Small machining and grinding shops keep telling us the same thing: surface finish only gets checked in the inspection room, so parts come off the machine just to be measured. I'd like us to make a portable surface roughness tester with its own screen, and a printer for the batch record. Mid-priced: a shop tool, not a laboratory instrument. Plan on 3,000 a year.

Whatever goes on the work can be 130 × 26 × 30 mm at most, not counting the pick-up in front or a plug. It must sit steadily on flat faces and along shafts from 20 mm diameter up. Whatever stays on the bench gets 320 × 220 mm and 125 mm of height without plugs, and the work may be 0.8 m away from it. All in, under 2 kg, with whatever touches the work protected for carrying. It has to cover five sampling lengths at a 2.5 mm cut-off, plus half a cut-off of run-in and of run-out, in under a minute including the return. It needs 300 µm of height range and should read ground faces of Ra 0.05 µm. The stylus follows ISO 3274: 2 µm, 60° diamond, 0.75 mN, and I want that force within a fifth over the whole range. It mustn't mark a finished face, and users must be able to swap a worn pick-up by hand.

Four hours of measuring away from the mains; otherwise it runs on our 12 V, 30 W adapter with the 5.5 × 2.1 mm plug. Paper is the standard 58 mm thermal roll, 48 mm across. The screen should be at least 125 mm diagonal. Customers will plug in a 9-pin RS-232 cable, USB-B, a 10-pin gauge data cable, a microSD card and a 3.5 mm foot switch. It lives indoors on workshop benches, with oily hands around it.

# The design

**What can stand on the work**

Five sampling lengths of 2.5 mm make 12.5 mm, and run-in and run-out add another 2.5 mm, so the stylus must travel at least 15 mm. I take 17.5 mm, plus 1.5 mm behind it for lifting the pick-up into its parked position: 19 mm of stroke.

One box or two is settled by the paper. A roll 58 mm wide and 48 mm across can't go into a 26 × 30 mm section. Screen, printer and battery therefore go into a console, and a 1 m cable runs to a small drive unit.

Inside the drive, the pick-up is 9 mm in diameter and the gear motor 10 mm. Side by side with one 3 mm guide shaft and two 1.3 mm case walls they take 24.6 mm, which leaves 1.4 mm of the 26 for every bore wall and gap. I stack them instead: feed screw and motor above, pick-up below, and two guide shafts low down, one along each side. That gives 23 × 26.7 mm, and 115 mm of length.

A crank could move the slide, but its speed would rise and fall along the trace. I use an M4 × 0.5 screw. Tracing at 0.75 mm/s needs 90 rpm and returning at 1 mm/s needs 120; the motor gives 140. Its 15 N·mm at 20% efficiency make 2π × 0.2 × 15 / 0.5 = 38 N, against about 1 N of working load. Limit switches end the stroke at both ends. The nut floats on a rod in the slide's post, so the screw's sideways wobble doesn't steer the slide.

The slide is a bronze block with two reamed bores on one oiled, hardened shaft. The second shaft only stops it from turning, and runs between two PTFE pads, one of them sprung. Bores on both shafts would bind unless the shafts were parallel to within their 0.02 mm of play.

The two end plates are the feet. Each has a shallow vee 6 mm wide with 15° flanks. A 20 mm shaft rises 0.45 mm into it and clears the case by 0.35 mm.

**Skid instead of a reference plane**

A pick-up measured against its own guide needs a guide straight to well under a micrometre. My shaft has 0.02 mm of play, which is 20 µm, so it can't be the reference for Ra 0.05 µm. A skid beside the stylus takes its reference from the work, and the guide then only has to tow it.

The skid is sapphire, 40 mm in radius along the trace and 4 mm across. Treated as a ball of √(40 × 4) = 12.6 mm radius on steel, it presses with roughly 200 MPa, below what makes even mild steel yield under a ball. The pick-up hangs behind on a steel leaf 0.2 mm thick, 4.6 mm wide and 6.5 mm long, pre-bent by 10°. That gives 16 N·mm, or 0.16 N at the skid 98.7 mm away; with the pick-up's weight I estimate 0.27 N. At the end of the stroke a ramp lifts the skid 1.4 mm.

**The rocking arm**

A piezo pick-up would be cheaper, but it loses slow signals: a 2.5 mm wave at 0.75 mm/s is 0.3 Hz. I use a ferrite core moving in two coils, which reads down to standstill. Pivot bearings would add their play to the reading, so the arm turns on a beryllium copper foil 0.03 mm thick with two necks 0.9 mm wide and 2.4 mm free. At 0.05 mm the foil would add 1.2 mN per mm to the force spring's 0.4, and the tip force would drop from 0.75 to 0.43 mN at −0.2 mm. The stylus is 28.5 mm ahead of the bend and the core 17.5 mm behind it. A coil spring under a screw sets the tip force; the core screws up and down for electrical zero.

The pick-up plugs in with a 6 mm spigot. Two of its flats form a vee, and a sprung ball presses it home there, so it sits without play and pulls out by hand at an estimated 6 N.

**The console**

With the printer behind the screen, the 102 mm panel, the 22.5 mm key strip and the 109.4 mm paper lid add up to 234 mm. On a 20° slope that is 220 mm deep, with nothing left for edges. Side by side they fit into 275 mm of width and 198 mm of depth, which leaves room behind the screen for a covered bay that holds the drive with its pick-up in place.

A folded case in 1 mm steel has about 0.18 m² of surface and weighs 1.4 kg. Screen, battery and drive with pick-up use up the other 0.6 kg. I mould the shells in ABS with 2.5 mm walls; 3,000 a year is enough to spread the moulds over. The upper shell draws square to the sloping face and the base straight down, so the tilted case screws sit in wedge-shaped wells that the base's mould can leave.

**How the rest is made**

The drive frame is die-cast aluminium. Both bearing seats and the motor bore are machined in one line, because screw and motor must share an axis. Its case is a sawn, anodised extrusion clamped between milled, nickel-plated brass end plates. The slide block is investment-cast. Screw, nuts and coupling are turned, leaf springs and thin plates laser-cut, and the pick-up's nose is metal injection moulded and then milled where the skid sits.

I buy the printer mechanism, display, touch panel, motor, bearings, switches, connectors, key domes, diamond and battery pack.

**Putting it together**

The arm is bonded in a jig and screwed into the pick-up. Tip force and zero are set before its cover goes on. Holder, leaf and slide are joined in a second jig that lines the pick-up up with the bores. The slide goes into the frame, then shafts, screw, bearings, motor and switch board, then rear plate, case and front plate. Keys, screen and printer go into the upper shell, boards into the base, and four screws close the console.

**Check against the brief**

- Size on the work: met, 116 × 23 × 26.7 mm with the socket's rim, against 130 × 26 × 30.
- Console: met, 275 × 198 mm and about 108 mm high, where 320 × 220 × 125 are allowed. The drive stows inside with its pick-up once the cable is unplugged; the cable travels separately.
- Mass: met on the estimate of 1.7 kg; the limit is 2 kg.
- Flat faces: to be tested. Only their countersunk screws line the two end plates up, and a twist between the plates would make the drive rock. They need dowels into the frame, which the model doesn't have yet. Shafts of 20 mm: the vees fit, but only friction keeps the drive on top of the shaft, so its steadiness with the cable pulling is to be tested; if it slips, the drive needs a strap round the shaft. Work shorter than the drive needs a stand or support feet, for which the rear plate has two M3 holes.
- Trace: met, 17.5 mm for the 15 needed. The whole stroke at 0.75 mm/s and back at 1 mm/s takes 25 + 19 = 44 s of the 60.
- Height range: met mechanically, 360 µm for the 300 asked, inside stops at −0.62 and +0.34 mm; linearity to be tested.
- Stylus tip: met, bought as a 60° diamond with a 2 µm tip.
- Tip force: within a fifth by calculation, to be tested. Spring and foil together add 0.4 + 1.2 × 0.6³ = 0.66 mN per mm, so 0.75 mN at zero becomes 0.62 mN at −0.2 mm and 0.86 mN at +0.16 mm. The larger change is 0.13 mN, inside the 0.15 allowed. So thin a foil has to be tested against knocks, and the force measured at −0.2 mm, since a foil only 0.003 mm too thick uses up the whole 0.15.
- Ra 0.05 µm and no marks: to be tested.
- Skid at long cut-offs: missed. Between peaks 0.8 mm apart it sinks 0.8² / (8 × 40) = 2 µm. Its lowest point is only 0.7 mm behind its front edge, so it can't bridge peaks 2.5 mm apart; it drops between them, and coarse, widely spaced profiles read wrong. Before release the skid must reach at least 1.25 mm to each side of its lowest point and be flatter, as a 40 mm radius would still sink 2.5² / (8 × 40) = 20 µm there. Its radius and the place of the stylus's hole have to be worked out, since tilt shifts a flatter skid's lowest point further. The model still has the short skid.
- Pick-up swap by hand: met by design; the pull is to be tested.
- Battery: 7.2 V × 2.5 Ah = 18 Wh, six hours at an estimated 3 W. To be tested.
- Adapter: an estimated 27 W on a fully black printed line. To be tested.
- Paper (58 × 48 mm in a well of 60 × 52), screen (144 mm, at least 125) and all the ports, each with its opening in the port plate: met.
- Reach: missed for work in front of the console. The cable leaves at the back, so at most 1000 − 2 × 35 − 190 = 740 mm of it get past the front edge, not 800. It must be made longer; the model still has 1 m.
- Price: not costed. Parts, moulds and assembly have to be priced for 3,000 a year before release.
- Oily hands: the keys lie under a closed film, but the opening round the pick-up is unsealed, so the drive must be kept out of coolant. Whether your customers can work with that is a question to you, still open; if not, the front plate needs a soft seal.
- Case grip: the drive's case is 0.1 mm longer than its frame. With only 0.04 mm, the grip would be gone if both lengths were off by 0.02 mm the wrong way; 0.1 mm leaves 0.06 mm even then.

design.py (build123d, millimetres) builds the pieces and their assembly, and ends with product, the parts list, where each made piece names the folder of its shop programs. Its other words: bodies: what moves as one, the first standing still; joins: how the copies of a body hold; joints: a tree, each at 0 in the pose drawn; after: joints that move first; holds_by: the pair that keeps a setting, or hand, or load; stops: copies that meet at the end of a range; couples: gears, screws, belts and cables; followers: pushed along until they touch; springs: their two ends; cables: drawn only; order: each copy with the way it comes from, and how far; show: about six seconds of the product at work; along: threaded on before the wire is fixed; flexes: a piece that bends as the hinge; bends: pressed aside as the other moves; limbs: a latch, tab or flap that bends as part of its piece; yearly: how many are made in a year; spec: the ratings, loads, sizes and flows of such a product; drives: what moves each axis; tools: tool points with their payload; harnesses: wires and cables with their ends, holds and runs, cut to length; tolerances: datums, sizes and fits that matter, by piece. Part 1 of 4:

FILE: design.py
"""Portable surface roughness tester: a console with touch screen and printer, and a cabled drive unit with its detector."""

import functools
import math

from build123d import *


CUT, KEEP, ASIDE = Mode.SUBTRACT, Mode.INTERSECT, Mode.PRIVATE
SIDES = (-1, 1)


def sin(degrees):
    return math.sin(math.radians(degrees))


def cos(degrees):
    return math.cos(math.radians(degrees))


def tan(degrees):
    return math.tan(math.radians(degrees))


def about(middle, size):
    return middle - size / 2, middle + size / 2


def grown(span, by):
    return span[0] - by, span[1] + by


def sided(span, side):
    return tuple(sorted(side * v for v in span))


def mid(span):
    return (span[0] + span[1]) / 2


# ---- Console, in the frame of its sloping face: x across, y up the slope from the nose, z out of the face
WIDTH = 275
SLOPE = 20
NOSE_Z = 42.5  # where face and front wall would meet, above the bench
NOSE_R = 13
FACE_L = 193
EDGE_R = 3
WALL = 2.5
THIN = 2  # wall of lids and cradle
RIB_T = 1.5
ROOT_R, SEAT_R = 0.6, 0.25  # inside corners of the mouldings, and those in which another piece sits
SHELL_DRAFT = 2
SEAM_Z = 33  # seam of the shells at the front, above the bench
SEAM_SLOPE = 10
LAP, LAP_IN, LAP_PLAY = 1.8, 1.35, 0.15  # tongue of the base in the upper shell
GAP = 0.3  # round lids and doors
FACE = Location((0, 0, NOSE_Z), (SLOPE, 0, 0))
SEAM = Location((0, 0, SEAM_Z), (SEAM_SLOPE, 0, 0))
SEAM_ON_FACE = FACE.inverse() * SEAM
SEAM_L = (FACE_L + (NOSE_Z - SEAM_Z) * (sin(SLOPE) + cos(SLOPE) * tan(SHELL_DRAFT))) / (cos(SLOPE - SEAM_SLOPE) - sin(SLOPE - SEAM_SLOPE) * tan(SHELL_DRAFT))
BOSS_D, PILOT, CLEAR = 6.6, 2.3, 3.3  # for tapping screws 2.9
CASE_SCREWS = [(side * 125, y) for side, rear in zip(SIDES, (158, 138)) for y in (36, rear)]  # behind the printer lid's swing, before the drive's bay
CASE_SEAT, CASE_WELL, CASE_WELL_DRAFT = -14, 7.5, (3.3, 0.5)  # inboard and outboard

SCREEN_X, SCREEN_Y = 54, 99
WINDOW = (118, 88)
BEVEL, BEVEL_DEEP = (131, 107), 3
BEZEL_Z = -4
PANEL = (131, 102)  # outline of display and touch panel
GASKET_T, TOUCH_T, DISPLAY_T, SHEET_T = 1, 1.5, 6.5, 1.2
GASKET, GASKET_WINDOW = (126, 98, 1), (WINDOW[0] + 2, WINDOW[1] + 2, 1)
SQUEEZED = 0.7  # gasket and pads, as fitted
TOUCH_Z = BEZEL_Z - SQUEEZED
DISPLAY_Z = TOUCH_Z - TOUCH_T
DISPLAY_BACK = DISPLAY_Z - DISPLAY_T
BRACKET_Z = DISPLAY_BACK - SQUEEZED
DISPLAY_TAIL, TOUCH_TAIL = 8, 26  # where the ribbons leave the lower edge
DISPLAY_PAD, DISPLAY_PAD_X = (8, 84, 1), 59
BRACKET, BRACKET_EAR, BRACKET_LIP = (128, 94), 10, 5
BRACKET_SCREWS = [(side * 70.5, y) for side, apart in zip(SIDES, (80, 44)) for y in about(0, apart)]

KEY_SHEET, KEY_SHEET_R = (133, 22.5), 1.5
KEYS_Y = 15 + KEY_SHEET[1] / 2
KEYS = [(-54 + 19 * i, 17) for i in range(3)] + [(6.5 + 23.3 * i, 20) for i in range(3)]  # middle, width
KEY_H, EMBOSS, FILM_T = 16, 0.4, 0.25
DOME_D, DOME_H, DOME_T = 8.4, 0.6, 0.08
DOME_HOLE, KEY_VENT = DOME_D + 0.2, 3  # a channel lets a pressed key's air out to the other keys
KEY_BOARD_T = 0.8
KEY_RECESS = KEY_BOARD_T + 2 * FILM_T
KEY_LEAD_X, KEY_LEAD_HOLE = 42, (16, 12)

BAY_X, BAY_Y, BAY_Z = -22.5, 159, -31  # left wall, front wall and floor of the bay that stores the drive
BAY_FENCES, BAY_FENCE_Y = (10, 90), 184.3
BAY_STOPS, BAY_STOPS_Y, BAY_STOP, BAY_LEAD_IN = (-12.5, 103.5), (164, 179), (3.8, 11), 2.4  # ribs for the end plates; the drive lies nose to the right
COVER_X = (-21.3, 134)
COVER_R = 4
COVER_PIVOT = (FACE_L + (-BAY_Z - COVER_R) * tan(SHELL_DRAFT) - COVER_R, BAY_Z + GAP + COVER_R)
COVER_STUB, STUB_ROOT, COVER_PLAY = 4, 0.5, 0.2  # the cover turns on a moulded stub at the left and on a pin at the right
COVER_LUG = (127, COVER_X[1] - THIN - GAP)
COVER_PIN, PIN_HEAD, PIN_RIDGES = (3, 8), (5.2, 1.8), 3.1  # ISO 8746: its ridges bite into the lug
COVER_OPEN = 96
COVER_RESTS, REST_OUT = [mid(COVER_X) + 48.5 * (k - 1.5) for k in range(4)], 5.6  # ribs on the rear wall carry the open cover 10 from its hinge
LATCH_X, LATCH_Y, LATCH_Z = (112, 126), BAY_Y + 0.7, -25.5  # an arm of the cover snaps under this edge of the bay's front wall
LATCH_BARB, LATCH_SWING = 1.6, 4.2  # its flank of 45 degrees lets go at about 7 N on the cover's edge
FINGER_NOTCH, FINGER_AT = 14, (171, BAY_Z + 3)  # in the cover's right wall

# ---- Printer, in the frame of the face with x = 0 in the middle of the paper
LID_W, LID_Y, LID_H = 96, grown((43, 153), -GAP), 4.7
PRINTER_X = -23 - GAP - LID_W / 2
LID_PIVOT = (125, -LID_H)
LID_OPEN = 108  # past centre, where the lid's rear wall lies on the paper well
LID_RELIEF = 5  # the opening widens downward, where the lid's rear edge swings through it
TRUNNION_D, TRUNNION_L, TRUNNION_HUB = 4, 3.2, 7.6
LUG_X, LUG_Y = grown((LID_W / 2, LID_W / 2 + TRUNNION_L), -0.4), about(LID_PIVOT[0], 14)
HUMP_W, HUMP_H, HUMP_Y, HUMP_EDGE, HUMP_LEAN = 83, 20, (51, 144), 4, 5
HUMP_R = (((HUMP_Y[1] - HUMP_Y[0]) / 2) ** 2 + HUMP_H**2) / (2 * HUMP_H)
HUMP_CENTRE = (0, mid(HUMP_Y), HUMP_H - HUMP_R)
PANE_W, PANE_Y, PANE_T = 70, (94.5, 128), 1.2
HUMP_T = PANE_T + 1
SLOT_W = 64
HOOK_Y, HOOK_H = (58, 74), 5
DECK_Z = -9
DECK, DECK_EARS = (about(0, 100), (22, 122.4)), (about(0, 115), (106, LUG_Y[1] + 1.2))
CRADLE_SCREWS = [(side * x, y) for side in SIDES for x, y in ((37, 28), (53, 111))]
WELL_W, WELL_R, CHUTE_Z = 60, 26, -20
PAPER_W, PAPER_T, ROLL_D, CORE_D = 58, 0.1, 48, 12
ROLL = (mid(HUMP_Y) - (WELL_R - ROLL_D / 2) * sin(SLOPE), DECK_Z - (WELL_R - ROLL_D / 2) * cos(SLOPE))
CURLS = ((18.5, 65), (110, 34))  # radius and angle of the printed strip's two arcs
PLATEN = (51.5, -10)
PLATEN_D, PLATEN_W, PLATEN_SHAFT, BUSH_D = 8, 54, 3, 5
BUSH_X, CHEEK_X, EAR_X, EAR_W = (29.4, 34.5), (29.6, 32), (32.3, 34.3), 8.8
CHASSIS_Y, CHASSIS_Z, CHASSIS_T = (39, 57), (-22, -6), 1.5
CATCH_T, CATCH_ROOT, CATCH_BARB = 0.35, -17, ((1.6, 55), (2.4, 115))  # the spring that locks the platen in its forks: length and angle of its flank and lead-in
CATCH_KNEE = (PLATEN[0] - BUSH_D / 2 - 0.2 - CATCH_T / 2, PLATEN[1] + 0.4)
PRINTER_SCREWS, PRINTER_HOLE = [(side * 25, 34) for side in SIDES], 2.5
HEAD_Y = PLATEN[0] - PLATEN_D / 2 - PAPER_T
PAPER_EXIT = (HEAD_Y + PAPER_T / 2, 0.5)
HEAD_T, SINK_T = 1, 1.4
HEAD_SPRINGS = (-15, 15)
MODULE, PINION_TEETH, IDLER_TEETH, PLATEN_TEETH = 0.5, 12, (36, 12), 20
TOOTH = 0.72  # thickness on the pitch circle, less the backlash
GEAR_X = (35, 37.7, 40.2)
PLATEN_GEAR_X = (GEAR_X[0], GEAR_X[1] - 0.4)
IDLER = (PLATEN[0], PLATEN[1] - MODULE * (PLATEN_TEETH + IDLER_TEETH[1]) / 2)
STEPPER = (PLATEN[0], IDLER[1] - MODULE * (PINION_TEETH + IDLER_TEETH[0]) / 2)
STEPPER_D, STEPPER_L = 15, 13
PRINTER_ROOM = about(0, 2 * GEAR_X[0] + 2), (CHASSIS_Y[0] - GAP, STEPPER[0] + STEPPER_D / 2 + GAP)
TEAR_W, TEAR_T, TEAR_BEND_Y, TEAR_LEGS, TEAR_ANGLE, TEAR_TEETH, TEAR_TIP = 58, 0.4, 43.9, (13.4, 6.6), 75, 29, 0.8
TEAR_EDGE = Pos(0, TEAR_BEND_Y, 2 * TEAR_T) * Rot(TEAR_ANGLE, 0, 0) * Pos(0, TEAR_LEGS[1], -2 * TEAR_T)

# ---- Base, in the product's frame
FLOOR_Z = 3
TUB_W, TUB_Y, TUB_R, TUB_DRAFT = 262.5, (26, 192.5), 6, 2.5
RIM_H, RIM_IN, RIM_TUCK = 4.5, 3.2, 1
FOOT_D, FOOT_H = 12, 3.5
FEET = [(side * 108, y) for side in SIDES for y in (42, 178)]
VENTS = [((116, 126), about(y, 2)) for y in range(68, 124, 5)]  # in the floor beside the main board
SOUNDER_AT, SOUNDER_D, SOUNDER_H = (78, 42), 17, 4  # face down in a ring on the floor
SOUNDER_Z, SOUNDER_LEDGE, SOUNDER_RING_H = FLOOR_Z + WALL + 1, 1, 2.5
SOUND_SLOTS = [(about(SOUNDER_AT[0], long), about(SOUNDER_AT[1] + y, 2.5)) for y, long in ((-4, 10), (0, 14), (4, 10))]
BATTERY_AT, BATTERY = (-58, 100), (88, 52, 15)  # six AA cells
BATTERY_BAY, BATTERY_SHIFT = (100, 53.2), -5.4
BAY_ROOF = FLOOR_Z + THIN + BATTERY[2] + 0.2
BAY_HOLE = about(BATTERY_AT[0] + BATTERY_BAY[0] / 2 - 4.8, 7.5), about(BATTERY_AT[1] + 19, 12)
DOOR, DOOR_SCREW_X = (124, 60), 56
BOARD_Z, BOARD_T = 14.5, 1.6  # boards
BOARD_TOP = BOARD_Z + BOARD_T
MAIN_BOARD = ((8, 112), (56, 145))
MAIN_SCREWS = [(x, y) for x in grown(MAIN_BOARD[0], -5) for y in grown(MAIN_BOARD[1], -5)]
SHIELD_T, SHIELD_OVER, SHIELD_CORNER, SHIELD_EMBOSS = 0.8, 2.8, 2.5, (7, 2.5)
PORT_BOARD = ((-112, 112), (150, 188))
HEADERS = {  # board, reference, place and turn of the connectors that the harnesses plug into
    **{name: ("Main board-1", f"J{k}", at, turn) for k, (name, at, turn) in enumerate((
        ("power in", (93, 139), 0), ("link", (32, 140), 0), ("drive", (12, 123.5), 270), ("display", (SCREEN_X + DISPLAY_TAIL, 121), 180), ("touch", (SCREEN_X + TOUCH_TAIL, 121), 0),
        ("backlight", (107, 120), 90), ("keys", (SCREEN_X + KEY_LEAD_X, 86), 0), ("head", (30, 61), 0), ("printer motor", (60, 59.5), 0), ("sounder", (72, 60), 0)), 1)},
    **{name: ("Port board-1", f"J{k}", at, turn) for k, (name, at, turn) in enumerate((
        ("battery", (-8, 155), 0), ("rocker", (77.5, 155), 0), ("power out", (93, 155), 0), ("port link", (32, 154.5), 0)), 7)},
}
PORT_SCREWS = [(side * 42, 162) for side in SIDES]
PLATE_SCREWS, PLATE_EAR = [(side * 107, 181) for side in SIDES], (10, 12)
RIBS_X, RIBS_Y, RIB_H = (-90, -42, 13, 60, 107), (61, 140, 162), 5
PORT_Y, PORT_PLATE_Z = 190.2, (8, 42)
PORT_WINDOW = (196, (12, 37))
REAR_SCREWS, REAR_SEAT_D = [(side * 106, 27) for side in SIDES], 7  # they take the push of the plugs
SOCKET_AT, ROCKER_AT = (-88, 27), (87, 28)
SERIAL_AT, SERIAL_SCREWS, SERIAL_LOCKS = (-22, 6.3), 25, 10.8  # D-sub, shell size E (IEC 60807-3)
PORTS = {"gauge data": (-60, 4.7, 21, 9.6), "serial": (*SERIAL_AT, 19.4, 11), "card": (8, 0.2, 18.5, 4.6), "USB-B": (29, 5.6, 12.8, 11.6)}  # x, height above the board, size
JACKS = {"foot switch": (48, 2.6, 5.6), "adapter": (66, 6.5, 10.5)}  # x, height above the board, diameter
FOOT_JACK_PROUD = 0.7
JACK_SCREW, JACK_SCREW_L, JACK_SCREW_HEX = (2.85, 0.635), 6.4, 4.8  # 4-40 UNC
ROCKER_RIM, ROCKER_CUT, ROCKER_DEEP, ROCKER_TILT = (15, 10.5, 1.5), (13.5, 8.5), 10.5, 11
ROCKER_TABS, ROCKER_TAB_L = (0, 5), 6

# ---- Drive unit, in its own frame: x from its front face to the rear, z from the bench
DRIVE = Location((-288, 100, 0), (0, 0, 23.5))
DRIVE_L, DRIVE_W, DRIVE_H = 115, 23, 26.7
END_T = 3.5
CASE_X = (END_T, DRIVE_L - END_T)
CASE_GRIP, FRAME_SHORT = 0.02, 0.03  # the case reaches so far into each end plate, and the frame ends so far before it: 0.1 in all, so that the end screws clamp the case
CASE_ENDS, FRAME_X = grown(CASE_X, CASE_GRIP), grown(CASE_X, -FRAME_SHORT)
CASE_W, CASE_Z, CASE_R = 22.7, (0.8, 26.4), 3
GROOVES, GROOVE_PITCH, GROOVE_R, GROOVE_DEEP = 4, 3.2, 0.8, 0.3
FRAME_W, FRAME_Z, CASE_PLAY = 19.8, (2, 25.2), 0.15
END_SCREWS, END_CLEAR, END_SINK, END_EDGE = [(side * 7.8, 19.5) for side in SIDES], 2.2, 4.5, 0.3
TAP, END_TAP_DEEP, TAP_DEEP = 2, 5.5, 4  # ISO M2
ARCH_W, ARCH_SILL, ARCH_TOP = 10, 1.9, 13.4
VEE_W, VEE_SLOPE, VEE_R = 6, 15, 7  # seats on shafts from 16 across, which then clear the case
MOUNT_HOLES, MOUNT_TAP = [(side * 8, 11.5) for side in SIDES], 3  # ISO M3, in the rear plate, for a stand adapter or support feet
TRACE, PARK = 17.5, 1.5  # the ramp lifts the skid only behind the traced length
STROKE, OVERRUN = TRACE + PARK, 0.5  # the switches end the stroke; the frame stops the slide so much further on
TIGHT, GLUE = 0.01, 0.05  # interference of pressed seats, play of bonded ones
REAM_STOCK, REAM_SHORT = 0.2, 1  # a reamer takes so much, and stops so far before a shoulder
FRONT_WALL, MID_WALL, REAR_WALL = 11.5, (45, 48.7), 104
DIE_DRAFT, DIE_R, STOCK = 1.5, 0.8, 0.4  # of the castings; stock on their machined faces
WEB_Z = 23.2
SLEEVE_X, SLEEVE_R = (60, 88), 6.2
LEG_X, LEG_Y, LEG_Z = (58.4, 70.5), 5, 5.2
SCREW_Z = 18.5
FEED_D, FEED_PITCH = 4, 0.5  # ISO M4 x 0.5
BEARING, BEARING_FLANGE = (3, 7, 3), (8.1, 0.8)  # F683ZZ
BEARING_SPLIT = 4.3
BEARINGS_X = (FRONT_WALL - 1 - BEARING[2], MID_WALL[1] + BEARING_FLANGE[1] - BEARING[2])
FLANGE_ROOM, FLANGE_SEAT = 8.5, BEARINGS_X[0] + BEARING_FLANGE[1]
JOURNAL_D = BEARING[0] - 0.02  # the inner rings slide on it until they are bonded
TAKE_UP = 0.5  # room behind the front inner ring and the bearing nut, which draws the end play out
FEED_X = (BEARINGS_X[0] + BEARING[2] + TAKE_UP, BEARINGS_X[1])
FEED_ENDS = (4.2, 53)
LOCK_D, LOCK_PITCH, LOCK_END = 2.5, 0.45, BEARINGS_X[0] + TAKE_UP
LOCK_NUT_X, LOCK_NUT_D, LOCK_SLOT = (FEED_ENDS[0] - 0.5, BEARINGS_X[0]), 5.5, 1
LOCK_THREAD, LOCK_BORE = (FEED_ENDS[0], LOCK_END - 1.2), (2.6, 1.1)
COLLAR_D, COLLAR_L, LEAD_IN = BEARING_SPLIT - 0.2, 0.5, 0.25  # the collars touch the inner rings only
NUT_X, NUT_D, NUT_FLAT = (13.5, 23.5), 8, (4, 0.3)
LINK_D, LINK_PITCH, LINK_THREAD, LINK_NECK = 2.5, 0.45, 3.4, (1.9, 1)  # ISO M2.5
LINK_HEAD, LINK_SLOT, LINK_TIP = (3.8, 1.1), (1, 0.5), (1.95, 6)
LINK_Y, LINK_HOLE, LINK_SINK = -FEED_D / 2 - 0.3 - LINK_TIP[1], LINK_TIP[0] + 0.05, LINK_HEAD[0] + 0.2  # the head's seat keeps the tip off the feed screw
COUPLING_X, COUPLING_D, COUPLING_STEP, COUPLING_SCREWS = (BEARINGS_X[1] + BEARING[2], 59.5), 8, 56.2, (51.6, 58)
COUPLING_SLITS, SLIT, SLIT_PAST = ((53.3, 0), (54.2, 180), (55.1, 90), (56, 270)), 0.4, 2
JOURNAL_FLAT, JOURNAL_FLAT_X, MOTOR_FLAT = 1.2, COUPLING_SCREWS[0] - 1.2, 0.8
MOTOR_X, MOTOR_D, MOTOR_SHAFT, MOTOR_TIP, MOTOR_SCREW_X = (61, 95), 10, 2, 56.4, 67
SHAFT_D, SHAFT_Y, SHAFT_Z, SHAFT_PLAY = 3, 7.3, 7.5, 0.02
MAIN_SHAFT_X, SECOND_SHAFT_X, SHAFT_SCREW_X = (6, 111), (67, 111), 107.5
BLOCK_X, BLOCK_Y, BLOCK_Z = grown((FRONT_WALL, REAR_WALL - STROKE), -OVERRUN), (0.5 - FRAME_W / 2, -5), (3, 12)
BLOCK_WINDOW, BLOCK_POST = ((21.5, 70), 5), 6
LEAF_T, PAD_LEAF_T, SUPPORT_T, PAD_T, LIFT_T = 0.2, 0.15, 1, 0.5, 0.8
SHAFTS = [(-SHAFT_Y, SHAFT_Z), (SHAFT_Y, SHAFT_Z + PAD_T)]  # the secondary shaft runs between two PTFE pads
LEAF_X, LEAF_W, LEAF_Z = (69, 75.5), 4.6, SHAFT_Z - SHAFT_D / 2  # the skid spring's free waist
SIDE_ARM_X, SIDE_ARM_Y, SIDE_ARM_Z = (71.5, 79.5), 3.6, (LEAF_Z + LEAF_T, LEAF_Z + SHAFT_D + 2 * PAD_T)
DATUM_Y, LEAF_TAIL = BLOCK_Y[1] - 0.2, 2.5  # the skid spring's tail lies along this milled flank, and so aims the detector along the main shaft
PAIR_Y = 1.8  # screws that stand side by side
SUPPORT_SCREW_X, PAD_SCREW_X, HOLDER_SCREW_X = 77.5, 73.5, 66.5
PAD_X, PAD_Y = about(PAD_SCREW_X, 4), about(SHAFT_Y, 3.8)
SMALL_TAP, SMALL_CORE, SMALL_CLEAR = 1.6, 1.25, 1.8  # ISO M1.6
CLAMP_X, CLAMP_W, CLAMP_H, CLAMP_SCREW_Y = (48, 56), 4, 2.3, -7.8  # on the slide and under the web
WEB_SINK, WEB_SEAT = 2.7, WEB_Z + 1  # the web's clamp is screwed from above
LEAD_Y, LEAD_D = -5.9, 1.2
SWITCH_PIN, SWITCH_PIN_AT = (1, 10), (77, -8.3, 9.5)
SWITCH, SWITCH_Z = (4, 2.4, 3.5), 18
PLUNGER_D, PLUNGER_OUT, PLUNGER_TRAVEL, PLUNGER_PRESSED = 0.8, 1.7, 1.5, 0.5
DRIVE_BOARD_X, DRIVE_BOARD_Z, DRIVE_BOARD_T = (64, 103.5), (16.1, 25), 0.8
DRIVE_BOARD_Y = -SLEEVE_R - DRIVE_BOARD_T
DRIVE_BOARD_SCREWS, BOARD_SEAT_X = [(x, 22.8) for x in (71, 85)], (68, SLEEVE_X[1])
FRONT_PADS, REAR_PADS, WIRE_PITCH = (66.5, 19), (98.7, 22.3), 1.5
SOCKET_Z, SOCKET_D, SOCKET_FLATS, SOCKET_PITCH, SOCKET_NUT = 11.5, 9, 8.2, 0.5, (11, 2)  # push-pull socket of size 0, M9 x 0.5
CUPS, CUP_R, CUP_END = 12, 2.4, 11
PLUG_D, PLUG_NOSE, PLUG_ENDS, CABLE_D = 9.5, 7, (1, 14, 35), 4.6

# ---- Detector and holder, in the drive's frame
DETECTOR_D, DETECTOR_Z, TUBE_T = 9, 6.8, 0.3
TUBE_X = (-7.5, 31.5)
INNER_D = DETECTOR_D - 2 * TUBE_T - 0.04
CAP_X, NECK_D, TOE_X, TOE_W = -10.5, 3, (-27.5, -23), 3.5
NOSE_SCREWS, NOSE_TAP_DEEP = [(side * 2.2, DETECTOR_Z + 1.4) for side in SIDES], 2.6
NOSE_KEY, NOSE_KEY_Z, KEY_PLAY = (6, 1.5, 1), 6.1, (0.02, 0.02, 0.2)  # a milled key on the nose fits this slot in the frame's face
SKID_SEAT, SKID_W, SKID_CORNER, TOE_Z = (TOE_X[0] + 0.4, TOE_X[1]), 2.7, 0.6, 0.7  # the skid is bonded in a milled pocket of the toe
SKID_X, SKID_R, SKID_CROWN, SKID_T, SKID_EDGE = -26.4, 40, 4, 1, 0.25  # its crest lies ahead of the stylus
STYLUS_X, STYLUS_D, TIP_ANGLE = -25, 0.5, 60
STYLUS_RANGE, STYLUS_TRAVEL = (-0.2, 0.16), (-0.62, 0.34)  # what it measures, and between its stops
ARM_X, ARM_D, ARM_WALL, ARM_Z = (-25.8, 22), 1, 0.15, 3.8
NECK_Z = ARM_Z + 0.1
HUB_X, HUB_W, HUB_Z, TONGUE_X, TONGUE_W = (-0.5, 2.3), 5.8, (3.4, 5, 7), -4.1, 2
LIP_X, LIP_Z, HUB_FOOT, HUB_STOP = -1.3, 8.1, 2.9, 0.2  # a knock lands the hub's lip on the frame or its foot on the cover; the necks spring back from 0.53
PIVOT_X, PIVOT_T, PIVOT_NECK, PIVOT_END = (HUB_X[1], 4.7), 0.03, 0.9, 7.5  # the foil's ends butt on the lip and on the frame, and so line the arm up
PIVOT_CLAMPS, PIVOT_CLAMP_T = (mid(HUB_X), mid((PIVOT_X[1], PIVOT_END))), 0.3  # their edges stand over those of the seats, and fix the necks' free length
PIVOT_SCREWS, PIVOT_TAP, PIVOT_CLEAR = [(x, side * PAIR_Y) for x in PIVOT_CLAMPS for side in SIDES], 1.2, 1.3
ARM_PLAY, ARM_SLOT, TONGUE_ROOF = 0.35, 3, HUB_Z[1] + 0.4  # the play holds for arm, stylus and core
ARM_ROOF = ARM_Z + ARM_D / 2 + ARM_PLAY
PIVOT_ROOMS = [((LIP_X - 0.3, PIVOT_END), HUB_Z[2] + PIVOT_T), ((LIP_X - 0.3, PIVOT_X[1]), LIP_Z + HUB_STOP)]  # length and roof
FORCE_X, FORCE_TOP, FORCE_D, FORCE_WIRE = -3.2, 8.6, 1, 0.06
FORCE_FREE, FORCE_COILS = 4, 20  # with the arm's weight, 0.75 mN at the tip
CORE_X, CORE, CORE_WAY = 21, (2, 2.6), 3.2
BOBBIN_Z, BOBBIN_D, BOBBIN_HUB, FLANGE_T, COIL_H, COIL_D = 5.2, 5.2, 3.7, 0.4, 1.7, 5
BOBBIN_H, BOBBIN_BORE = 3 * FLANGE_T + 2 * COIL_H, CORE[0] + 2 * ARM_PLAY
COIL_LEADS = 50  # degrees from the rear, where the leads leave the windings
COILS_Z = [BOBBIN_Z + FLANGE_T + k * (FLANGE_T + COIL_H) for k in range(2)]
CORE_Z = BOBBIN_Z + (BOBBIN_H - CORE[1]) / 2
ZERO_THREAD, ZERO_TRAVEL, CORE_SLOT = (1.2, 0.25), 0.2, (0.4, 0.3)  # ISO M1.2; the core screws so far each way, which is 0.33 at the tip
STEM_L, STEM_PIN = CORE_Z - ZERO_TRAVEL - ARM_Z - ARM_D / 2, STYLUS_D + 0.03  # thread of stem and zero nut; the stem's pin in the arm
SPIGOT_X, SPIGOT_D, SPIGOT_FLAT, SPIGOT_LEAD = (TUBE_X[1], 41.5), 6, 2.3, 0.5  # two flats form a vee, which is also the key
FLANGE_X, FLANGE_FLAT = 29, 3.6
SHELVES = [(CORE_X + 1, BOBBIN_Z), (CORE_X + 3, 4), (FLANGE_X, FLANGE_FLAT)]  # the frame steps down: open round the solder joints, then a seat for the plug
PIN_D, PIN_X = 0.8, (27.5, 45)
CONTACT_X, CONTACT_SPAN, CONTACT_W, CONTACT_T, CONTACT_R = (SPIGOT_X[1] + 0.2, 51.3), 1.75, 0.9, 0.2, 0.5
CONTACT_RUNS = ((3.6, 0), (4.7, -5.5), (0.75, 20))  # length and slant of a leaf's shank, arm and mouth when free; the pin opens each by 0.17, against 0.3 N
CONTACT_LUG = ((2.3, 1.3), (2.8, 1.3), (3.4, 1.45))  # from the fold, and width: shoulder, foot and tip of the barbs on each shank
CONTACT_SLOT = ((3.8, 1.55), (CONTACT_LUG[0][0], 1.35), (0, 1))  # likewise, where its steps end: room round the leaves, grip on the barbs, way for the tail
PINS = [(1.5 * cos(a), DETECTOR_Z + 1.5 * sin(a)) for a in (60, 300, 180)]
HOLDER_X, HOLDER_W, HOLDER_Z, HOLDER_WALL = (TUBE_X[1], 50, HOLDER_SCREW_X - 2.2, LEAF_X[0]), 8.8, (2.3, 9, 11.3), 1.3
TROUGH_Z, TROUGH_CLAMP = 3.9, (58, 7, 6.4)  # floor of the holder's trough, and the third lead clamp on a seat across it
SPRING_PLATE_X, SPRING_PLATE_T, FORK_W, FORK_GAP = (HOLDER_X[2], 72.9), 1, 9, LEAF_W + 0.6
ROLL_STOP_Z, RELIEF_X, RELIEF_R = LEAF_Z + 2 * LEAF_T + SPRING_PLATE_T, 73.1, 3  # the fork has 0.2 of play each way, and so stops a twist at 2.8 degrees
TROUGH_SCREW = (TROUGH_CLAMP[0], TROUGH_CLAMP[1] + CLAMP_SCREW_Y)
SKID_PRELOAD, PAD_PRELOAD = 10, 3  # degrees by which the leaves are bent further than they sit: 0.27 N on the skid with the detector's weight, 2 N on the pad
SKID_PIVOT = (mid(LEAF_X), 0, LEAF_Z + LEAF_T / 2)
WING_X, WING_Y, WING_TOP, RAMP_RUN, RAMP_RISE = (TUBE_X[1], 36.5, 38.5), 7, 10, 1, 0.5  # lifts the skid by 1.4
BALL_PLUNGER, PLUNGER_PITCH, PLUNGER_SLOT = (3, 7), 0.5, (0.4, 0.5)  # ISO M3
BALL_D, BALL_OUT = 1.5, 0.25  # of a stroke of 0.4; it presses the spigot into its vee with 3.6 N, which holds 25 N mm
BALL_FLAT, BALL_AT = 2.5, (36, 2.55, DETECTOR_Z + 0.6)  # the plunger is screwed on to the spigot's third flat, and backed off a sixth of a turn
NOTCH_Y, NOTCH_L, NOTCH_FLANK = 2.1, 1, 25  # the ball bears on the notch's rear flank, 0.2 inside its lip, and holds the shoulder home; 6 N pull the detector out
NOTCH_END = BALL_AT[0] + (BALL_D / 2 - (BALL_AT[1] - BALL_OUT + BALL_D / 2 - NOTCH_Y) * cos(NOTCH_FLANK)) / sin(NOTCH_FLANK)
LIFT_X, LIFT_Y = (WING_X[1] + STROKE, 66), (4.8, 9.6)
LIFT_SCREWS = [(x, SHAFT_Y) for x in (60.3, 63.7)]


# ---- Features


def slab(x, y, z, mode=Mode.ADD):
    """A box between two places on each axis."""
    with Locations((mid(x), mid(y), mid(z))):
        Box(*(abs(b - a) for a, b in (x, y, z)), mode=mode)


def rod(axis, at, d, span, mode=Mode.ADD):
    """A cylinder along an axis; at is its place on the other two, in the order x, y, z."""
    place = list(at)
    place.insert("xyz".index(axis), mid(span))
    with Locations(tuple(place)):
        Cylinder(d / 2, abs(span[1] - span[0]), rotation={"x": (0, 90, 0), "y": (90, 0, 0), "z": (0, 0, 0)}[axis], mode=mode)


def post(at, d, root, tip, draft=0.5, mode=Mode.ADD):
    """A round boss or cored hole along z that narrows from its root."""
    radii = (d / 2, d / 2 - abs(tip - root) * tan(draft))
    with Locations((*at, mid((root, tip)))):
        Cone(*(radii if tip > root else radii[::-1]), abs(tip - root), mode=mode)


def pad_shape(x, y, root, tip, r, angle, tip_r=0):
    with BuildPart() as shape:
        with BuildSketch():
            RectangleRounded(x[1] - x[0], y[1] - y[0], r)
        extrude(amount=abs(tip - root))
        if angle:
            draft(shape.faces().sort_by(Axis.Z)[1:-1], Plane.XY, angle)
        if tip_r:
            fillet(shape.edges().group_by(Axis.Z)[-1], tip_r)
    return Location((mid(x), mid(y), root), (0 if tip > root else 180, 0, 0)) * shape.part


def pad(x, y, root, tip, r, draft=1, mode=Mode.ADD, tip_r=0):
    """A rounded pad or pocket along z that narrows from its root."""
    add(pad_shape(x, y, root, tip, r, draft, tip_r), mode=mode)


def cheek_shape(side_view, x, root, tip):
    with BuildPart() as shape:
        extrude(Plane.YZ * side_view, amount=WIDTH, both=True)
        pad(x, (0, 2 * FACE_L), root, tip, 0.5, 0.5, KEEP)
    return shape.part


def cheek(side_view, x, root, tip, mode=Mode.ADD):
    """A side view extruded along x, whose flanks narrow along z from root to tip."""
    add(cheek_shape(side_view.sketch, x, root, tip), mode=mode)


def screw_bosses(places, root, tip):
    """Bosses for tapping screws, cored down to the wall, with a lead-in."""
    way = math.copysign(1, tip - root)
    with Locations(*places):
        post((0, 0), BOSS_D, root - way / 2, tip, 0.75)
        post((0, 0), PILOT, tip, root, 0.5, CUT)
        post((0, 0), PILOT + 0.7, tip, tip - way, 25, CUT)


def corners(sketch, end):
    return sketch.vertices().group_by(Axis.Y)[end]


def inside_corners(part):
    """The edges at which two faces of a part meet in a hollow corner."""
    normals = {}
    for face in part.faces():
        for edge in face.edges():
            if edge.length > 0.01:
                normals.setdefault(edge, []).append(face.normal_at(edge @ 0.5))
    return ShapeList(edge for edge, n in normals.items() if n[0].cross(n[-1]).dot(edge % 0.5) < -0.3)


def arch(wide=ARCH_W, centre=ARCH_TOP - ARCH_W / 2, angle=0):
    """A round-topped opening, open below; without sizes, the one for the detector."""
    with BuildSketch() as opening:
        with Locations((0, centre)):
            Circle(wide / 2)
            Trapezoid(wide + 2 * DRIVE_H * tan(angle), DRIVE_H, 90 - angle, align=(Align.CENTER, Align.MAX))
    return opening.sketch


def bend_section(foot, leg, angle, r, t):
    """Sheet that lies on y = 0 toward -x, and turns up through angle at x = 0."""
    with BuildSketch() as section:
        with Locations((0, r + t)):
            Circle(r + t)
            Circle(r, mode=CUT)
            Polygon((0, 0), (0, -3 * (r + t)), (3 * (r + t) * sin(angle), -3 * (r + t) * cos(angle)), align=None, mode=KEEP)
        Rectangle(foot, t, align=(Align.MAX, Align.MIN))
        with Locations(((r + t) * sin(angle), (r + t) * (1 - cos(angle)))):
            Rectangle(leg, t, rotation=angle, align=(Align.MIN, Align.MIN))
    return section.sketch


def flat_plate(x, y, t, r, holes=(), d=SMALL_CLEAR):
    """A flat piece on z = 0 with round corners and holes."""
    with BuildPart() as plate:
        with BuildSketch():
            with Locations((mid(x), mid(y))):
                RectangleRounded(x[1] - x[0], y[1] - y[0], r)
            if holes:
                with Locations(*holes):
                    Circle(d / 2, mode=CUT)
        extrude(amount=t)
    return plate.part


def sleeve(d, bore, length):
    with BuildPart() as tube:
        rod("z", (0, 0), d, (0, length))
        rod("z", (0, 0), bore, (0, length), CUT)
    return tube.part


def plain_pin(d, length):
    with BuildPart() as pin:
        rod("z", (0, 0), d, (0, length))
        chamfer(pin.edges().filter_by(GeomType.CIRCLE), d / 10)
    return pin.part


def gear(teeth, span):
    """A spur gear about the x axis: involute flanks of 20 degrees, undercut below the base circle."""
    r = MODULE * teeth / 2
    base, root, tip = r * cos(20), r - 1.25 * MODULE, r + MODULE
    foot = max(base, root + MODULE / 4)

    def flank(radius, side):
        pressure = math.degrees(math.acos(min(base / radius, 1)))
        angle = math.degrees(TOOTH / 2 / r + tan(20) - tan(pressure)) - 20 + pressure
        return Vector(radius * cos(angle), side * radius * sin(angle))

    with BuildSketch(mode=ASIDE) as tooth:
        with BuildLine():
            for side in SIDES:
                Line((0, 0), flank(foot, side))
                ThreePointArc(*[flank(radius, side) for radius in (foot, mid((foot, tip)), tip)])
            Line(*[flank(tip, side) for side in SIDES])
        make_face()
    with BuildSketch(Plane.YZ.offset(span[0])) as outline:
        Circle(root)
        with PolarLocations(0, teeth):
            add(tooth.sketch)
    extrude(outline.sketch, amount=span[1] - span[0], dir=(1, 0, 0))


# ---- Console shells


@functools.cache
def hood(inset):
    """The console's upper body, inset from its skin, running on below the seam."""
    low = -55 - inset
    nose = inset * (1 - sin(SLOPE)) / cos(SLOPE)
    half, lean, r = WIDTH / 2 - inset, 80 * tan(SHELL_DRAFT), max(EDGE_R - inset, 1)
    with BuildPart() as body:
        with BuildSketch(Plane.YZ) as side:
            Polygon((nose, -inset), (nose + (low + inset) * tan(SLOPE), low), (FACE_L - inset - low * tan(SHELL_DRAFT), low), (FACE_L - inset + inset * tan(SHELL_DRAFT), -inset), align=None)
            front, rear = corners(side, -1).sort_by(Axis.X)
            fillet(front, NOSE_R - inset)
            fillet(side.vertices().sort_by_distance(rear)[0], r)
        extrude(amount=WIDTH, both=True)
        with BuildSketch(Plane(SEAM_ON_FACE * Rot(90, 0, 0))):
            Polygon((-half - lean, -80), (half + lean, -80), (half - lean, 80), (lean - half, 80), align=None)
        extrude(amount=2 * FACE_L, both=True, mode=KEEP)
        fillet([e for e in body.edges() if abs(e.center().X) > half / 2 and e.center().Z > low + 1], r)
    return body.part


def lap_band(inset, high):
    """The slice of the hood just above the seam."""
    with BuildPart() as band:
        add(hood(inset))
        split(bisect_by=Plane(SEAM_ON_FACE).offset(-0.5), keep=Keep.TOP)
        split(bisect_by=Plane(SEAM_ON_FACE).offset(high), keep=Keep.BOTTOM)
        fillet(band.faces().sort_by(SEAM_ON_FACE.z_axis)[-1].edges(), SEAT_R)
    return band.part


def hood_room():
    with BuildPart() as room:
        add(hood(WALL))
        pad((BAY_X - WALL, WIDTH), (BAY_Y - WALL, 2 * FACE_L), 0, BAY_Z - WALL, 1.5 + WALL, mode=CUT, tip_r=ROOT_R + WALL)
    return room.part


def bay_stops():
    """Four ribs whose slopes lead the drive unit in between them."""
    long, high = BAY_STOP
    with BuildPart() as ribs:
        for x in map(sorted, zip(BAY_STOPS, grown(BAY_STOPS, long))):
            for y in BAY_STOPS_Y:
                pad(x, about(y, RIB_T), BAY_Z, BAY_Z + high, 0.5)
        pad(grown(BAY_STOPS, BAY_LEAD_IN), (0, 2 * FACE_L), BAY_Z + high, BAY_Z, 1, 30, CUT)
    return ribs.part


def bay_windows():
    """Where the mould's core reaches up into the bay: under the hinge stub, and under the edge that holds the latch."""
    low = BAY_Z - 12
    return [pad_shape((BAY_X - 0.3, COVER_X[0] + THIN + 0.7), about(COVER_PIVOT[0], COVER_STUB + 2 * STUB_ROOT + 0.5), low, COVER_PIVOT[1], 0.5, 0.5),
            pad_shape(grown(LATCH_X, 3), (BAY_Y - 2 * WALL, BAY_Y + 2), low, LATCH_Z, 0.8, 1)]


def rest_pads(top):
    """The ribs that carry the open cover, as drafted prisms from below the seam up to a height."""
    wall = FACE_L - BAY_Z * tan(SHELL_DRAFT)
    return [pad_shape(about(x, THIN + 0.2), (FACE_L - 1, wall + REST_OUT + 0.1), BAY_Z - 15, top, 0.5, 0.5) for x in COVER_RESTS]


def cover_rests():
    """Their tops lie against the open cover's back wall, and their backs stand plumb over the seam."""
    wall, out, down = FACE_L - BAY_Z * tan(SHELL_DRAFT), REST_OUT + 0.2, 14
    tip = (wall + out, BAY_Z - out * tan(COVER_OPEN - 90 - SHELL_DRAFT))
    with BuildPart() as rests:
        with BuildSketch(Plane.YZ):
            Polygon((wall - 0.5, BAY_Z), (wall - 0.5, tip[1] - down), (tip[0] - down * tan(SLOPE), tip[1] - down), tip, (wall, BAY_Z), align=None)
        extrude(amount=WIDTH, both=True)
        add(Part() + rest_pads(BAY_Z + 1), mode=KEEP)
        split(bisect_by=Plane(SEAM_ON_FACE), keep=Keep.TOP)
    return rests.part


def cover_stub():
    """The cover's left hinge pin, with a radius at its root."""
    r, root = COVER_STUB / 2, COVER_X[0] - 0.1 - STUB_ROOT
    with BuildPart() as stub:
        with BuildSketch():
            Polygon((BAY_X - 1, 0), (COVER_X[0] + THIN, 0), (COVER_X[0] + THIN, r), (root + STUB_ROOT, r), (root, r + STUB_ROOT), (BAY_X - 1, r + STUB_ROOT), align=None)
            with Locations((root + STUB_ROOT, r + STUB_ROOT)):
                Circle(STUB_ROOT, mode=CUT)
        revolve(axis=Axis.X)
    return Pos(0, *COVER_PIVOT) * stub.part


def make_upper_shell(drilled=True):
    keys = about(SCREEN_X, KEY_SHEET[0] + 0.5), about(KEYS_Y, KEY_SHEET[1] + 0.5)
    swing = GAP + WALL * tan(LID_RELIEF)
    with BuildPart() as shell:
        add(hood(0))
        split(bisect_by=Plane(SEAM_ON_FACE), keep=Keep.TOP)
        add(hood_room(), mode=CUT)
        fillet(inside_corners(shell.part), ROOT_R)
        # bay for the drive unit, with its fences and end stops
        pad((BAY_X, WIDTH), (BAY_Y, 2 * FACE_L), 0, BAY_Z, 1.5, mode=CUT, tip_r=ROOT_R)
        for x in BAY_FENCES:
            pad(about(x, 20), about(BAY_FENCE_Y, RIB_T), BAY_Z, BAY_Z + 7, 0.5)
        add(bay_stops())
        # ribs that locate the screen; bosses of the bracket and the cradle, and those of the case, which are tied to the side walls
        for side in SIDES:
            pad(about(SCREEN_X + side * (PANEL[0] / 2 + 0.85), 1.4), about(SCREEN_Y, 14), -WALL, BEZEL_Z - 6, 0.5)
            for x in (-50, 50):
                pad(about(SCREEN_X + x, 12), about(SCREEN_Y + side * (PANEL[1] / 2 + 0.85), 1.4), -WALL, BEZEL_Z - 6, 0.5)
        screw_bosses([(SCREEN_X + x, SCREEN_Y + y) for x, y in BRACKET_SCREWS], -WALL, BRACKET_Z)
        screw_bosses([(PRINTER_X + x, y) for x, y in CRADLE_SCREWS], -WALL, DECK_Z)
        for x, y in CASE_SCREWS:
            pad(sided((abs(x), WIDTH / 2 - WALL + 0.8), math.copysign(1, x)), about(y, RIB_T), -THIN, -4 * WALL, 0.5)
        screw_bosses(CASE_SCREWS, -WALL, CASE_SEAT)
        fillet(inside_corners(shell.part), ROOT_R)
        # for the rear cover: the latch's window, a stub over a window in the floor, the rests and a lug
        add(bay_windows(), mode=CUT)
        add([cover_stub(), cover_rests()])
        with BuildSketch(mode=ASIDE) as lug:
            with Locations((COVER_PIVOT[0], BAY_Z)):
                Trapezoid(2 * COVER_R - 0.7, 2 * COVER_R - 0.2, 88, align=(Align.CENTER, Align.MIN))
            fillet(corners(lug, -1), COVER_R - 0.6)
        cheek(lug, COVER_LUG, BAY_Z - 1, 0)
        if drilled:
            rod("x", COVER_PIVOT, COVER_PIN[0], COVER_LUG, CUT)
        # bezel and bevelled window
        pad(about(SCREEN_X, GASKET[0] + 4.4), about(SCREEN_Y, GASKET[1] + 4.4), -THIN, BEZEL_Z, 3, 45)
        pad(about(SCREEN_X, WINDOW[0] + 0.1), about(SCREEN_Y, WINDOW[1] + 0.1), 0, BEZEL_Z, 1, mode=CUT)
        for z, size in ((-BEVEL_DEEP, [w - 0.2 for w in WINDOW]), (BEVEL_DEEP, [2 * b - w for b, w in zip(BEVEL, WINDOW)])):
            with BuildSketch(Plane.XY.offset(z)):
                with Locations((SCREEN_X, SCREEN_Y)):
                    RectangleRounded(*size, 1)
        loft(ruled=True, mode=CUT)
        # recess for the key sheet, the hole for its lead, and the printer's opening
        pad(grown(keys[0], 2 * WALL), grown(keys[1], 2 * WALL), -THIN, -WALL - KEY_RECESS, 7, 65)
        pad(*keys, 0, -KEY_RECESS, 1.7, mode=CUT, tip_r=SEAT_R)
        pad(about(SCREEN_X + KEY_LEAD_X, KEY_LEAD_HOLE[0]), about(KEYS_Y, KEY_LEAD_HOLE[1]), 0, -2 * WALL, 1.5, mode=CUT)
        pad(about(PRINTER_X, LID_W + 2 * swing), grown(LID_Y, swing), -WALL, 0, 1 + swing, LID_RELIEF, CUT)
        add(lap_band(LAP_IN - LAP_PLAY, LAP + 0.2), mode=CUT)
    return shell.part


def tub(inset, top):
    """The base's tub, inset from its skin, up to a height above the seam."""
    high = 80
    flare = (high - FLOOR_Z) * tan(TUB_DRAFT) - inset
    with BuildPart() as body:
        pad(about(0, TUB_W + 2 * flare), grown(TUB_Y, flare), high, FLOOR_Z + inset, TUB_R + flare, TUB_DRAFT)
        fillet(body.edges().group_by(Axis.Z)[0], max(EDGE_R - inset, 1))
        split(bisect_by=Plane(SEAM).offset(top), keep=Keep.BOTTOM)
    return body.part


def screw_tower(at, wall, top, floor, reach=0):
    """A wedge-shaped well that draws straight down and lets a driver in square to the face; reach widens it toward the tub's side."""
    head = (FACE * Pos(*at, CASE_SEAT - WALL)).position
    half, high, out = CASE_WELL / 2 + wall, head.Z + 6, math.copysign(1, head.X)
    flare, run, inboard, outboard = ((high - floor) * tan(angle) for angle in (1, SLOPE, *CASE_WELL_DRAFT))
    with BuildPart() as tower:
        with BuildSketch(Plane.YZ):
            Polygon((head.Y - half - flare, floor), (head.Y + half - 2.3 + run, floor), (head.Y + half - 2.3, high), (head.Y - half, high), align=None)
        extrude(amount=WIDTH, both=True)
        with BuildSketch(Plane.XZ):
            Polygon(*[(head.X + out * x, z) for x, z in ((-half - inboard, floor), (half + reach + outboard, floor), (half + reach, high), (-half, high))], align=None)
        extrude(amount=FACE_L, both=True, mode=KEEP)
        fillet([e for e in tower.edges() if floor + 1 < e.center().Z < high - 1], 1.5 + wall)
        split(bisect_by=Plane(FACE).offset(top), keep=Keep.BOTTOM)
        fillet(tower.faces().sort_by(Axis.Z)[-1].edges(), ROOT_R)
    return tower.part


def port_window(depth):
    """The opening in the rear wall, which narrows inward from so far behind the port plate."""
    flare = depth * tan(2)
    return Location((0, 0, 0), (90, 0, 0)) * pad_shape(about(0, PORT_WINDOW[0] + 2 * flare), grown(PORT_WINDOW[1], flare), -PORT_Y - depth, -PORT_Y, 2 + flare, 2)


def rear_screw_holes(depth):
    """Two holes with sunk seats in the rear wall, from so far behind the port plate."""
    with BuildPart() as holes:
        with Locations(*REAR_SCREWS):
            post((0, 0), REAR_SEAT_D + 2 * depth * tan(1), -PORT_Y - depth, -PORT_Y - WALL, 1)
            post((0, 0), CLEAR + 0.2, -PORT_Y - WALL, -PORT_Y, 1)
    return Plane.XZ * holes.part


def base_rim():
    """The flange round the tub, with the tongue that stands in the upper shell."""
    with BuildPart() as rim:
        for z, inset in ((0, 0), (-RIM_H, RIM_TUCK)):
            with BuildSketch(Plane(Pos(0, 0, z) * SEAM * Pos(0, SEAM_L / 2))):
                RectangleRounded(WIDTH - 2 * inset, SEAM_L - 2 * inset, EDGE_R)
        loft(ruled=True)
        fillet(rim.faces().sort_by(SEAM.z_axis)[0].edges(), RIM_TUCK)
        add(FACE * lap_band(LAP_IN, LAP))
        fillet(inside_corners(rim.part), LAP_PLAY)
        for z, inset in ((LAP + 0.2, RIM_IN - 0.1), (WALL - RIM_H, RIM_IN)):
            with BuildSketch(Plane(Pos(0, 0, z) * SEAM * Pos(0, SEAM_L / 2))):
                RectangleRounded(WIDTH - 2 * inset, SEAM_L - 2 * inset, 1.5)
        loft(ruled=True, mode=CUT)
        fillet(inside_corners(rim.part), ROOT_R)
    return rim.part

def make_base():
    bx, by = BATTERY_AT
    inside, door_z, shelf = FLOOR_Z + WALL, FLOOR_Z + THIN, (WALL - RIM_H) * cos(SEAM_SLOPE)
    bay, roof = (about(bx, BATTERY_BAY[0]), about(by, BATTERY_BAY[1])), BAY_ROOF
    rebate = about(bx, DOOR[0] + 2 * GAP), about(by, DOOR[1] + 2 * GAP)
    ring_top = SOUNDER_Z + SOUNDER_RING_H
    with BuildPart() as base:
        add([tub(0, shelf), base_rim()])
        fillet(inside_corners(base.part), ROOT_R)
        add(tub(WALL, 0) - [screw_tower(at, THIN, CASE_SEAT, FLOOR_Z, 3 * WALL) for at in CASE_SCREWS], mode=CUT)
        # battery bay, on the step of its door, with the inserts' bosses
        pad(grown(rebate[0], WALL), grown(rebate[1], WALL), door_z, door_z + WALL, 4, tip_r=0.8)
        pad(grown(bay[0], WALL), grown(bay[1], WALL), door_z, roof + WALL, 4, tip_r=ROOT_R + WALL)
        pad(about(bx, 2 * DOOR_SCREW_X + 8.5), about(by, 8.5), door_z, door_z + 7.5, 4)
        fillet(inside_corners(base.part), 1)
        # floor ribs and board bosses
        for y in RIBS_Y:
            pad(PORT_BOARD[0] if y == RIBS_Y[-1] else about(0, TUB_W - WALL), about(y, RIB_T), inside - 0.5, inside + RIB_H, 0.5)
        for x in RIBS_X:
            pad(about(x, RIB_T), (TUB_Y[0] + WALL / 2, RIBS_Y[-1] + 0.5), inside - 0.5, inside + RIB_H, 0.5)
        for places, sheet in ((MAIN_SCREWS, SHIELD_T), (PORT_SCREWS, 0), (PLATE_SCREWS, SHEET_T)):
            screw_bosses(places, inside, BOARD_Z - sheet)
        # ring for the sounder, round the room before its port
        post(SOUNDER_AT, SOUNDER_D + GAP + 2 * RIB_T, inside - 0.5, ring_top)
        post(SOUNDER_AT, SOUNDER_D - 2 * SOUNDER_LEDGE, ring_top, inside, mode=CUT)
        # from below: door rebate, bay with stops for the pack
        pad(*rebate, FLOOR_Z, door_z, 3, mode=CUT, tip_r=SEAT_R)
        pad(*bay, door_z, roof, 1.5, mode=CUT, tip_r=0.8)
        for side in SIDES:
            pad(about(bx + BATTERY_SHIFT + BATTERY[0] / 2 + 1.5, 1.8), about(by + side * (BATTERY_BAY[1] / 2 - 3.5), 11), roof, door_z + 1, 0.6)
        fillet(inside_corners(base.part), ROOT_R)
        # vents, the sounder's slots and seat, lead hole, insert holes, wells of the case screws, feet
        add([pad_shape(*slot, FLOOR_Z, inside, 0.6, 1) for slot in VENTS + SOUND_SLOTS], mode=CUT)
        post(SOUNDER_AT, SOUNDER_D + GAP, ring_top, SOUNDER_Z, 1, CUT)
        pad(*BAY_HOLE, roof - 1, roof + WALL, 1.5, mode=CUT)
        with Locations(BATTERY_AT), GridLocations(2 * DOOR_SCREW_X, 0, 2, 1):
            rod("z", (0, 0), 4, (door_z, door_z + 5.5), CUT)
        add([screw_tower(at, THIN, CASE_SEAT, SEAM_Z) for at in CASE_SCREWS])
        add([screw_tower(at, 0, CASE_SEAT - WALL, FLOOR_Z - 1) for at in CASE_SCREWS], mode=CUT)
        with BuildSketch(*[Plane((FACE * Pos(*at, CASE_SEAT - WALL / 2)).position) for at in CASE_SCREWS]):
            SlotCenterToCenter(1, CLEAR, rotation=90)
        extrude(amount=WALL, both=True, mode=CUT)
        with Locations(*FEET):
            post((0, 0), FOOT_D + 0.5, FLOOR_Z, FOOT_H, 3, CUT)
        # port window, and the pads against which the port plate is screwed
        for x, z in REAR_SCREWS:
            pad(about(x, REAR_SEAT_D), (PORT_Y - 0.05, PORT_Y + THIN), inside, z + REAR_SEAT_D / 2, 0.5, 0.25)
        add([port_window(6), rear_screw_holes(6)], mode=CUT)
    return base.part


def cover_outline():
    """The rear cover, seen from the side."""
    front, low = BAY_Y + GAP, BAY_Z + GAP
    rear = FACE_L - low * tan(SHELL_DRAFT)
    with BuildSketch() as side:
        Polygon((front, 0), (front + 2, BAY_Z), (rear, low), (FACE_L, 0), align=None)
        fillet(side.vertices().sort_by_distance((FACE_L, 0, 0))[0], EDGE_R)
        fillet(side.vertices().sort_by_distance((rear, low, 0))[0], COVER_R)
    return side


def cover_latch():
    """The spring arm behind the cover's front edge; its barb has a long lead-in and a flank of 45 degrees."""
    tip, foot = LATCH_Y - LATCH_BARB, BAY_Z + 0.6
    with BuildPart() as latch:
        with BuildSketch(mode=ASIDE) as side:
            Polygon((LATCH_Y, -1), (LATCH_Y, LATCH_Z + 0.2), (tip, LATCH_Z + 0.2 - LATCH_BARB), (tip, LATCH_Z - 0.3 - LATCH_BARB), (LATCH_Y, foot),
                    (LATCH_Y + THIN - 0.2, foot), (LATCH_Y + THIN + 0.2, -1), align=None)
        cheek(side, LATCH_X, 0, BAY_Z)
    return latch.part


def finger_notch():
    with BuildPart() as notch:
        extrude(Plane.YZ.offset(COVER_X[1] - THIN / 2) * Pos(FINGER_AT[0], 0) * arch(FINGER_NOTCH, FINGER_AT[1], 3), amount=THIN, both=True)
    return notch.part


def make_rear_cover(drilled=True):
    rear, skirt, inside = FACE_L + THIN, COVER_PIVOT[1] - 1.5, grown(COVER_X, -THIN)
    with BuildPart() as cover:
        cheek(cover_outline(), COVER_X, BAY_Z - 1, 1)
        with BuildSketch(mode=ASIDE) as room:
            Polygon((BAY_Y, -THIN), (BAY_Y, BAY_Z), (rear, BAY_Z), (rear, skirt), (FACE_L - THIN - skirt * tan(SHELL_DRAFT), skirt), (FACE_L - THIN, -THIN), align=None)
            fillet(room.vertices().sort_by_distance((FACE_L, 0, 0))[0], 1)
        cheek(room, inside, BAY_Z - 1, 0, CUT)
        fillet(inside_corners(cover.part), ROOT_R)
        # the skirt is shorter over the lug, with room to slide on to the stub
        pad((COVER_LUG[0] - 3.5, inside[1]), about(FACE_L, 4 * THIN), BAY_Z - 1, COVER_PIVOT[1] + COVER_R + GAP, 0.5, 0.5, CUT)
        add(cover_latch())
        fillet(cover.edges(Select.NEW), SEAT_R)
        add(finger_notch(), mode=CUT)
        if drilled:
            for d, x in zip((COVER_STUB, COVER_PIN[0]), COVER_X):
                rod("x", COVER_PIVOT, d + COVER_PLAY, about(x, 3 * THIN), CUT)
    return cover.part


def make_battery_door():
    with BuildPart() as door:
        pad(about(0, DOOR[0]), about(0, DOOR[1]), 0, THIN, 2.7)
        for side in SIDES:
            post((side * DOOR_SCREW_X, 0), 3.5, THIN, 0, 1, CUT)
    return door.part


# ---- Screen and keys


def make_screen_gasket():
    with BuildPart() as gasket:
        with BuildSketch():
            RectangleRounded(*GASKET)
            RectangleRounded(*GASKET_WINDOW, mode=CUT)
        extrude(amount=GASKET_T)
    return gasket.part


def make_touch_panel():
    return flat_plate(about(0, PANEL[0]), about(0, PANEL[1]), TOUCH_T, 0.5)


def make_display():
    with BuildPart() as display:
        pad(about(0, PANEL[0]), about(0, PANEL[1]), 0, DISPLAY_T, 1, 0)
        slab(about(0, WINDOW[0] - 2.8), about(0, WINDOW[1] - 1.6), (DISPLAY_T - 0.4, DISPLAY_T), CUT)  # active area inside the bezel
        slab(about(DISPLAY_TAIL, 19), (-PANEL[1] / 2, 4 - PANEL[1] / 2), (0.7, 1.7), CUT)  # ribbon socket
    return display.part
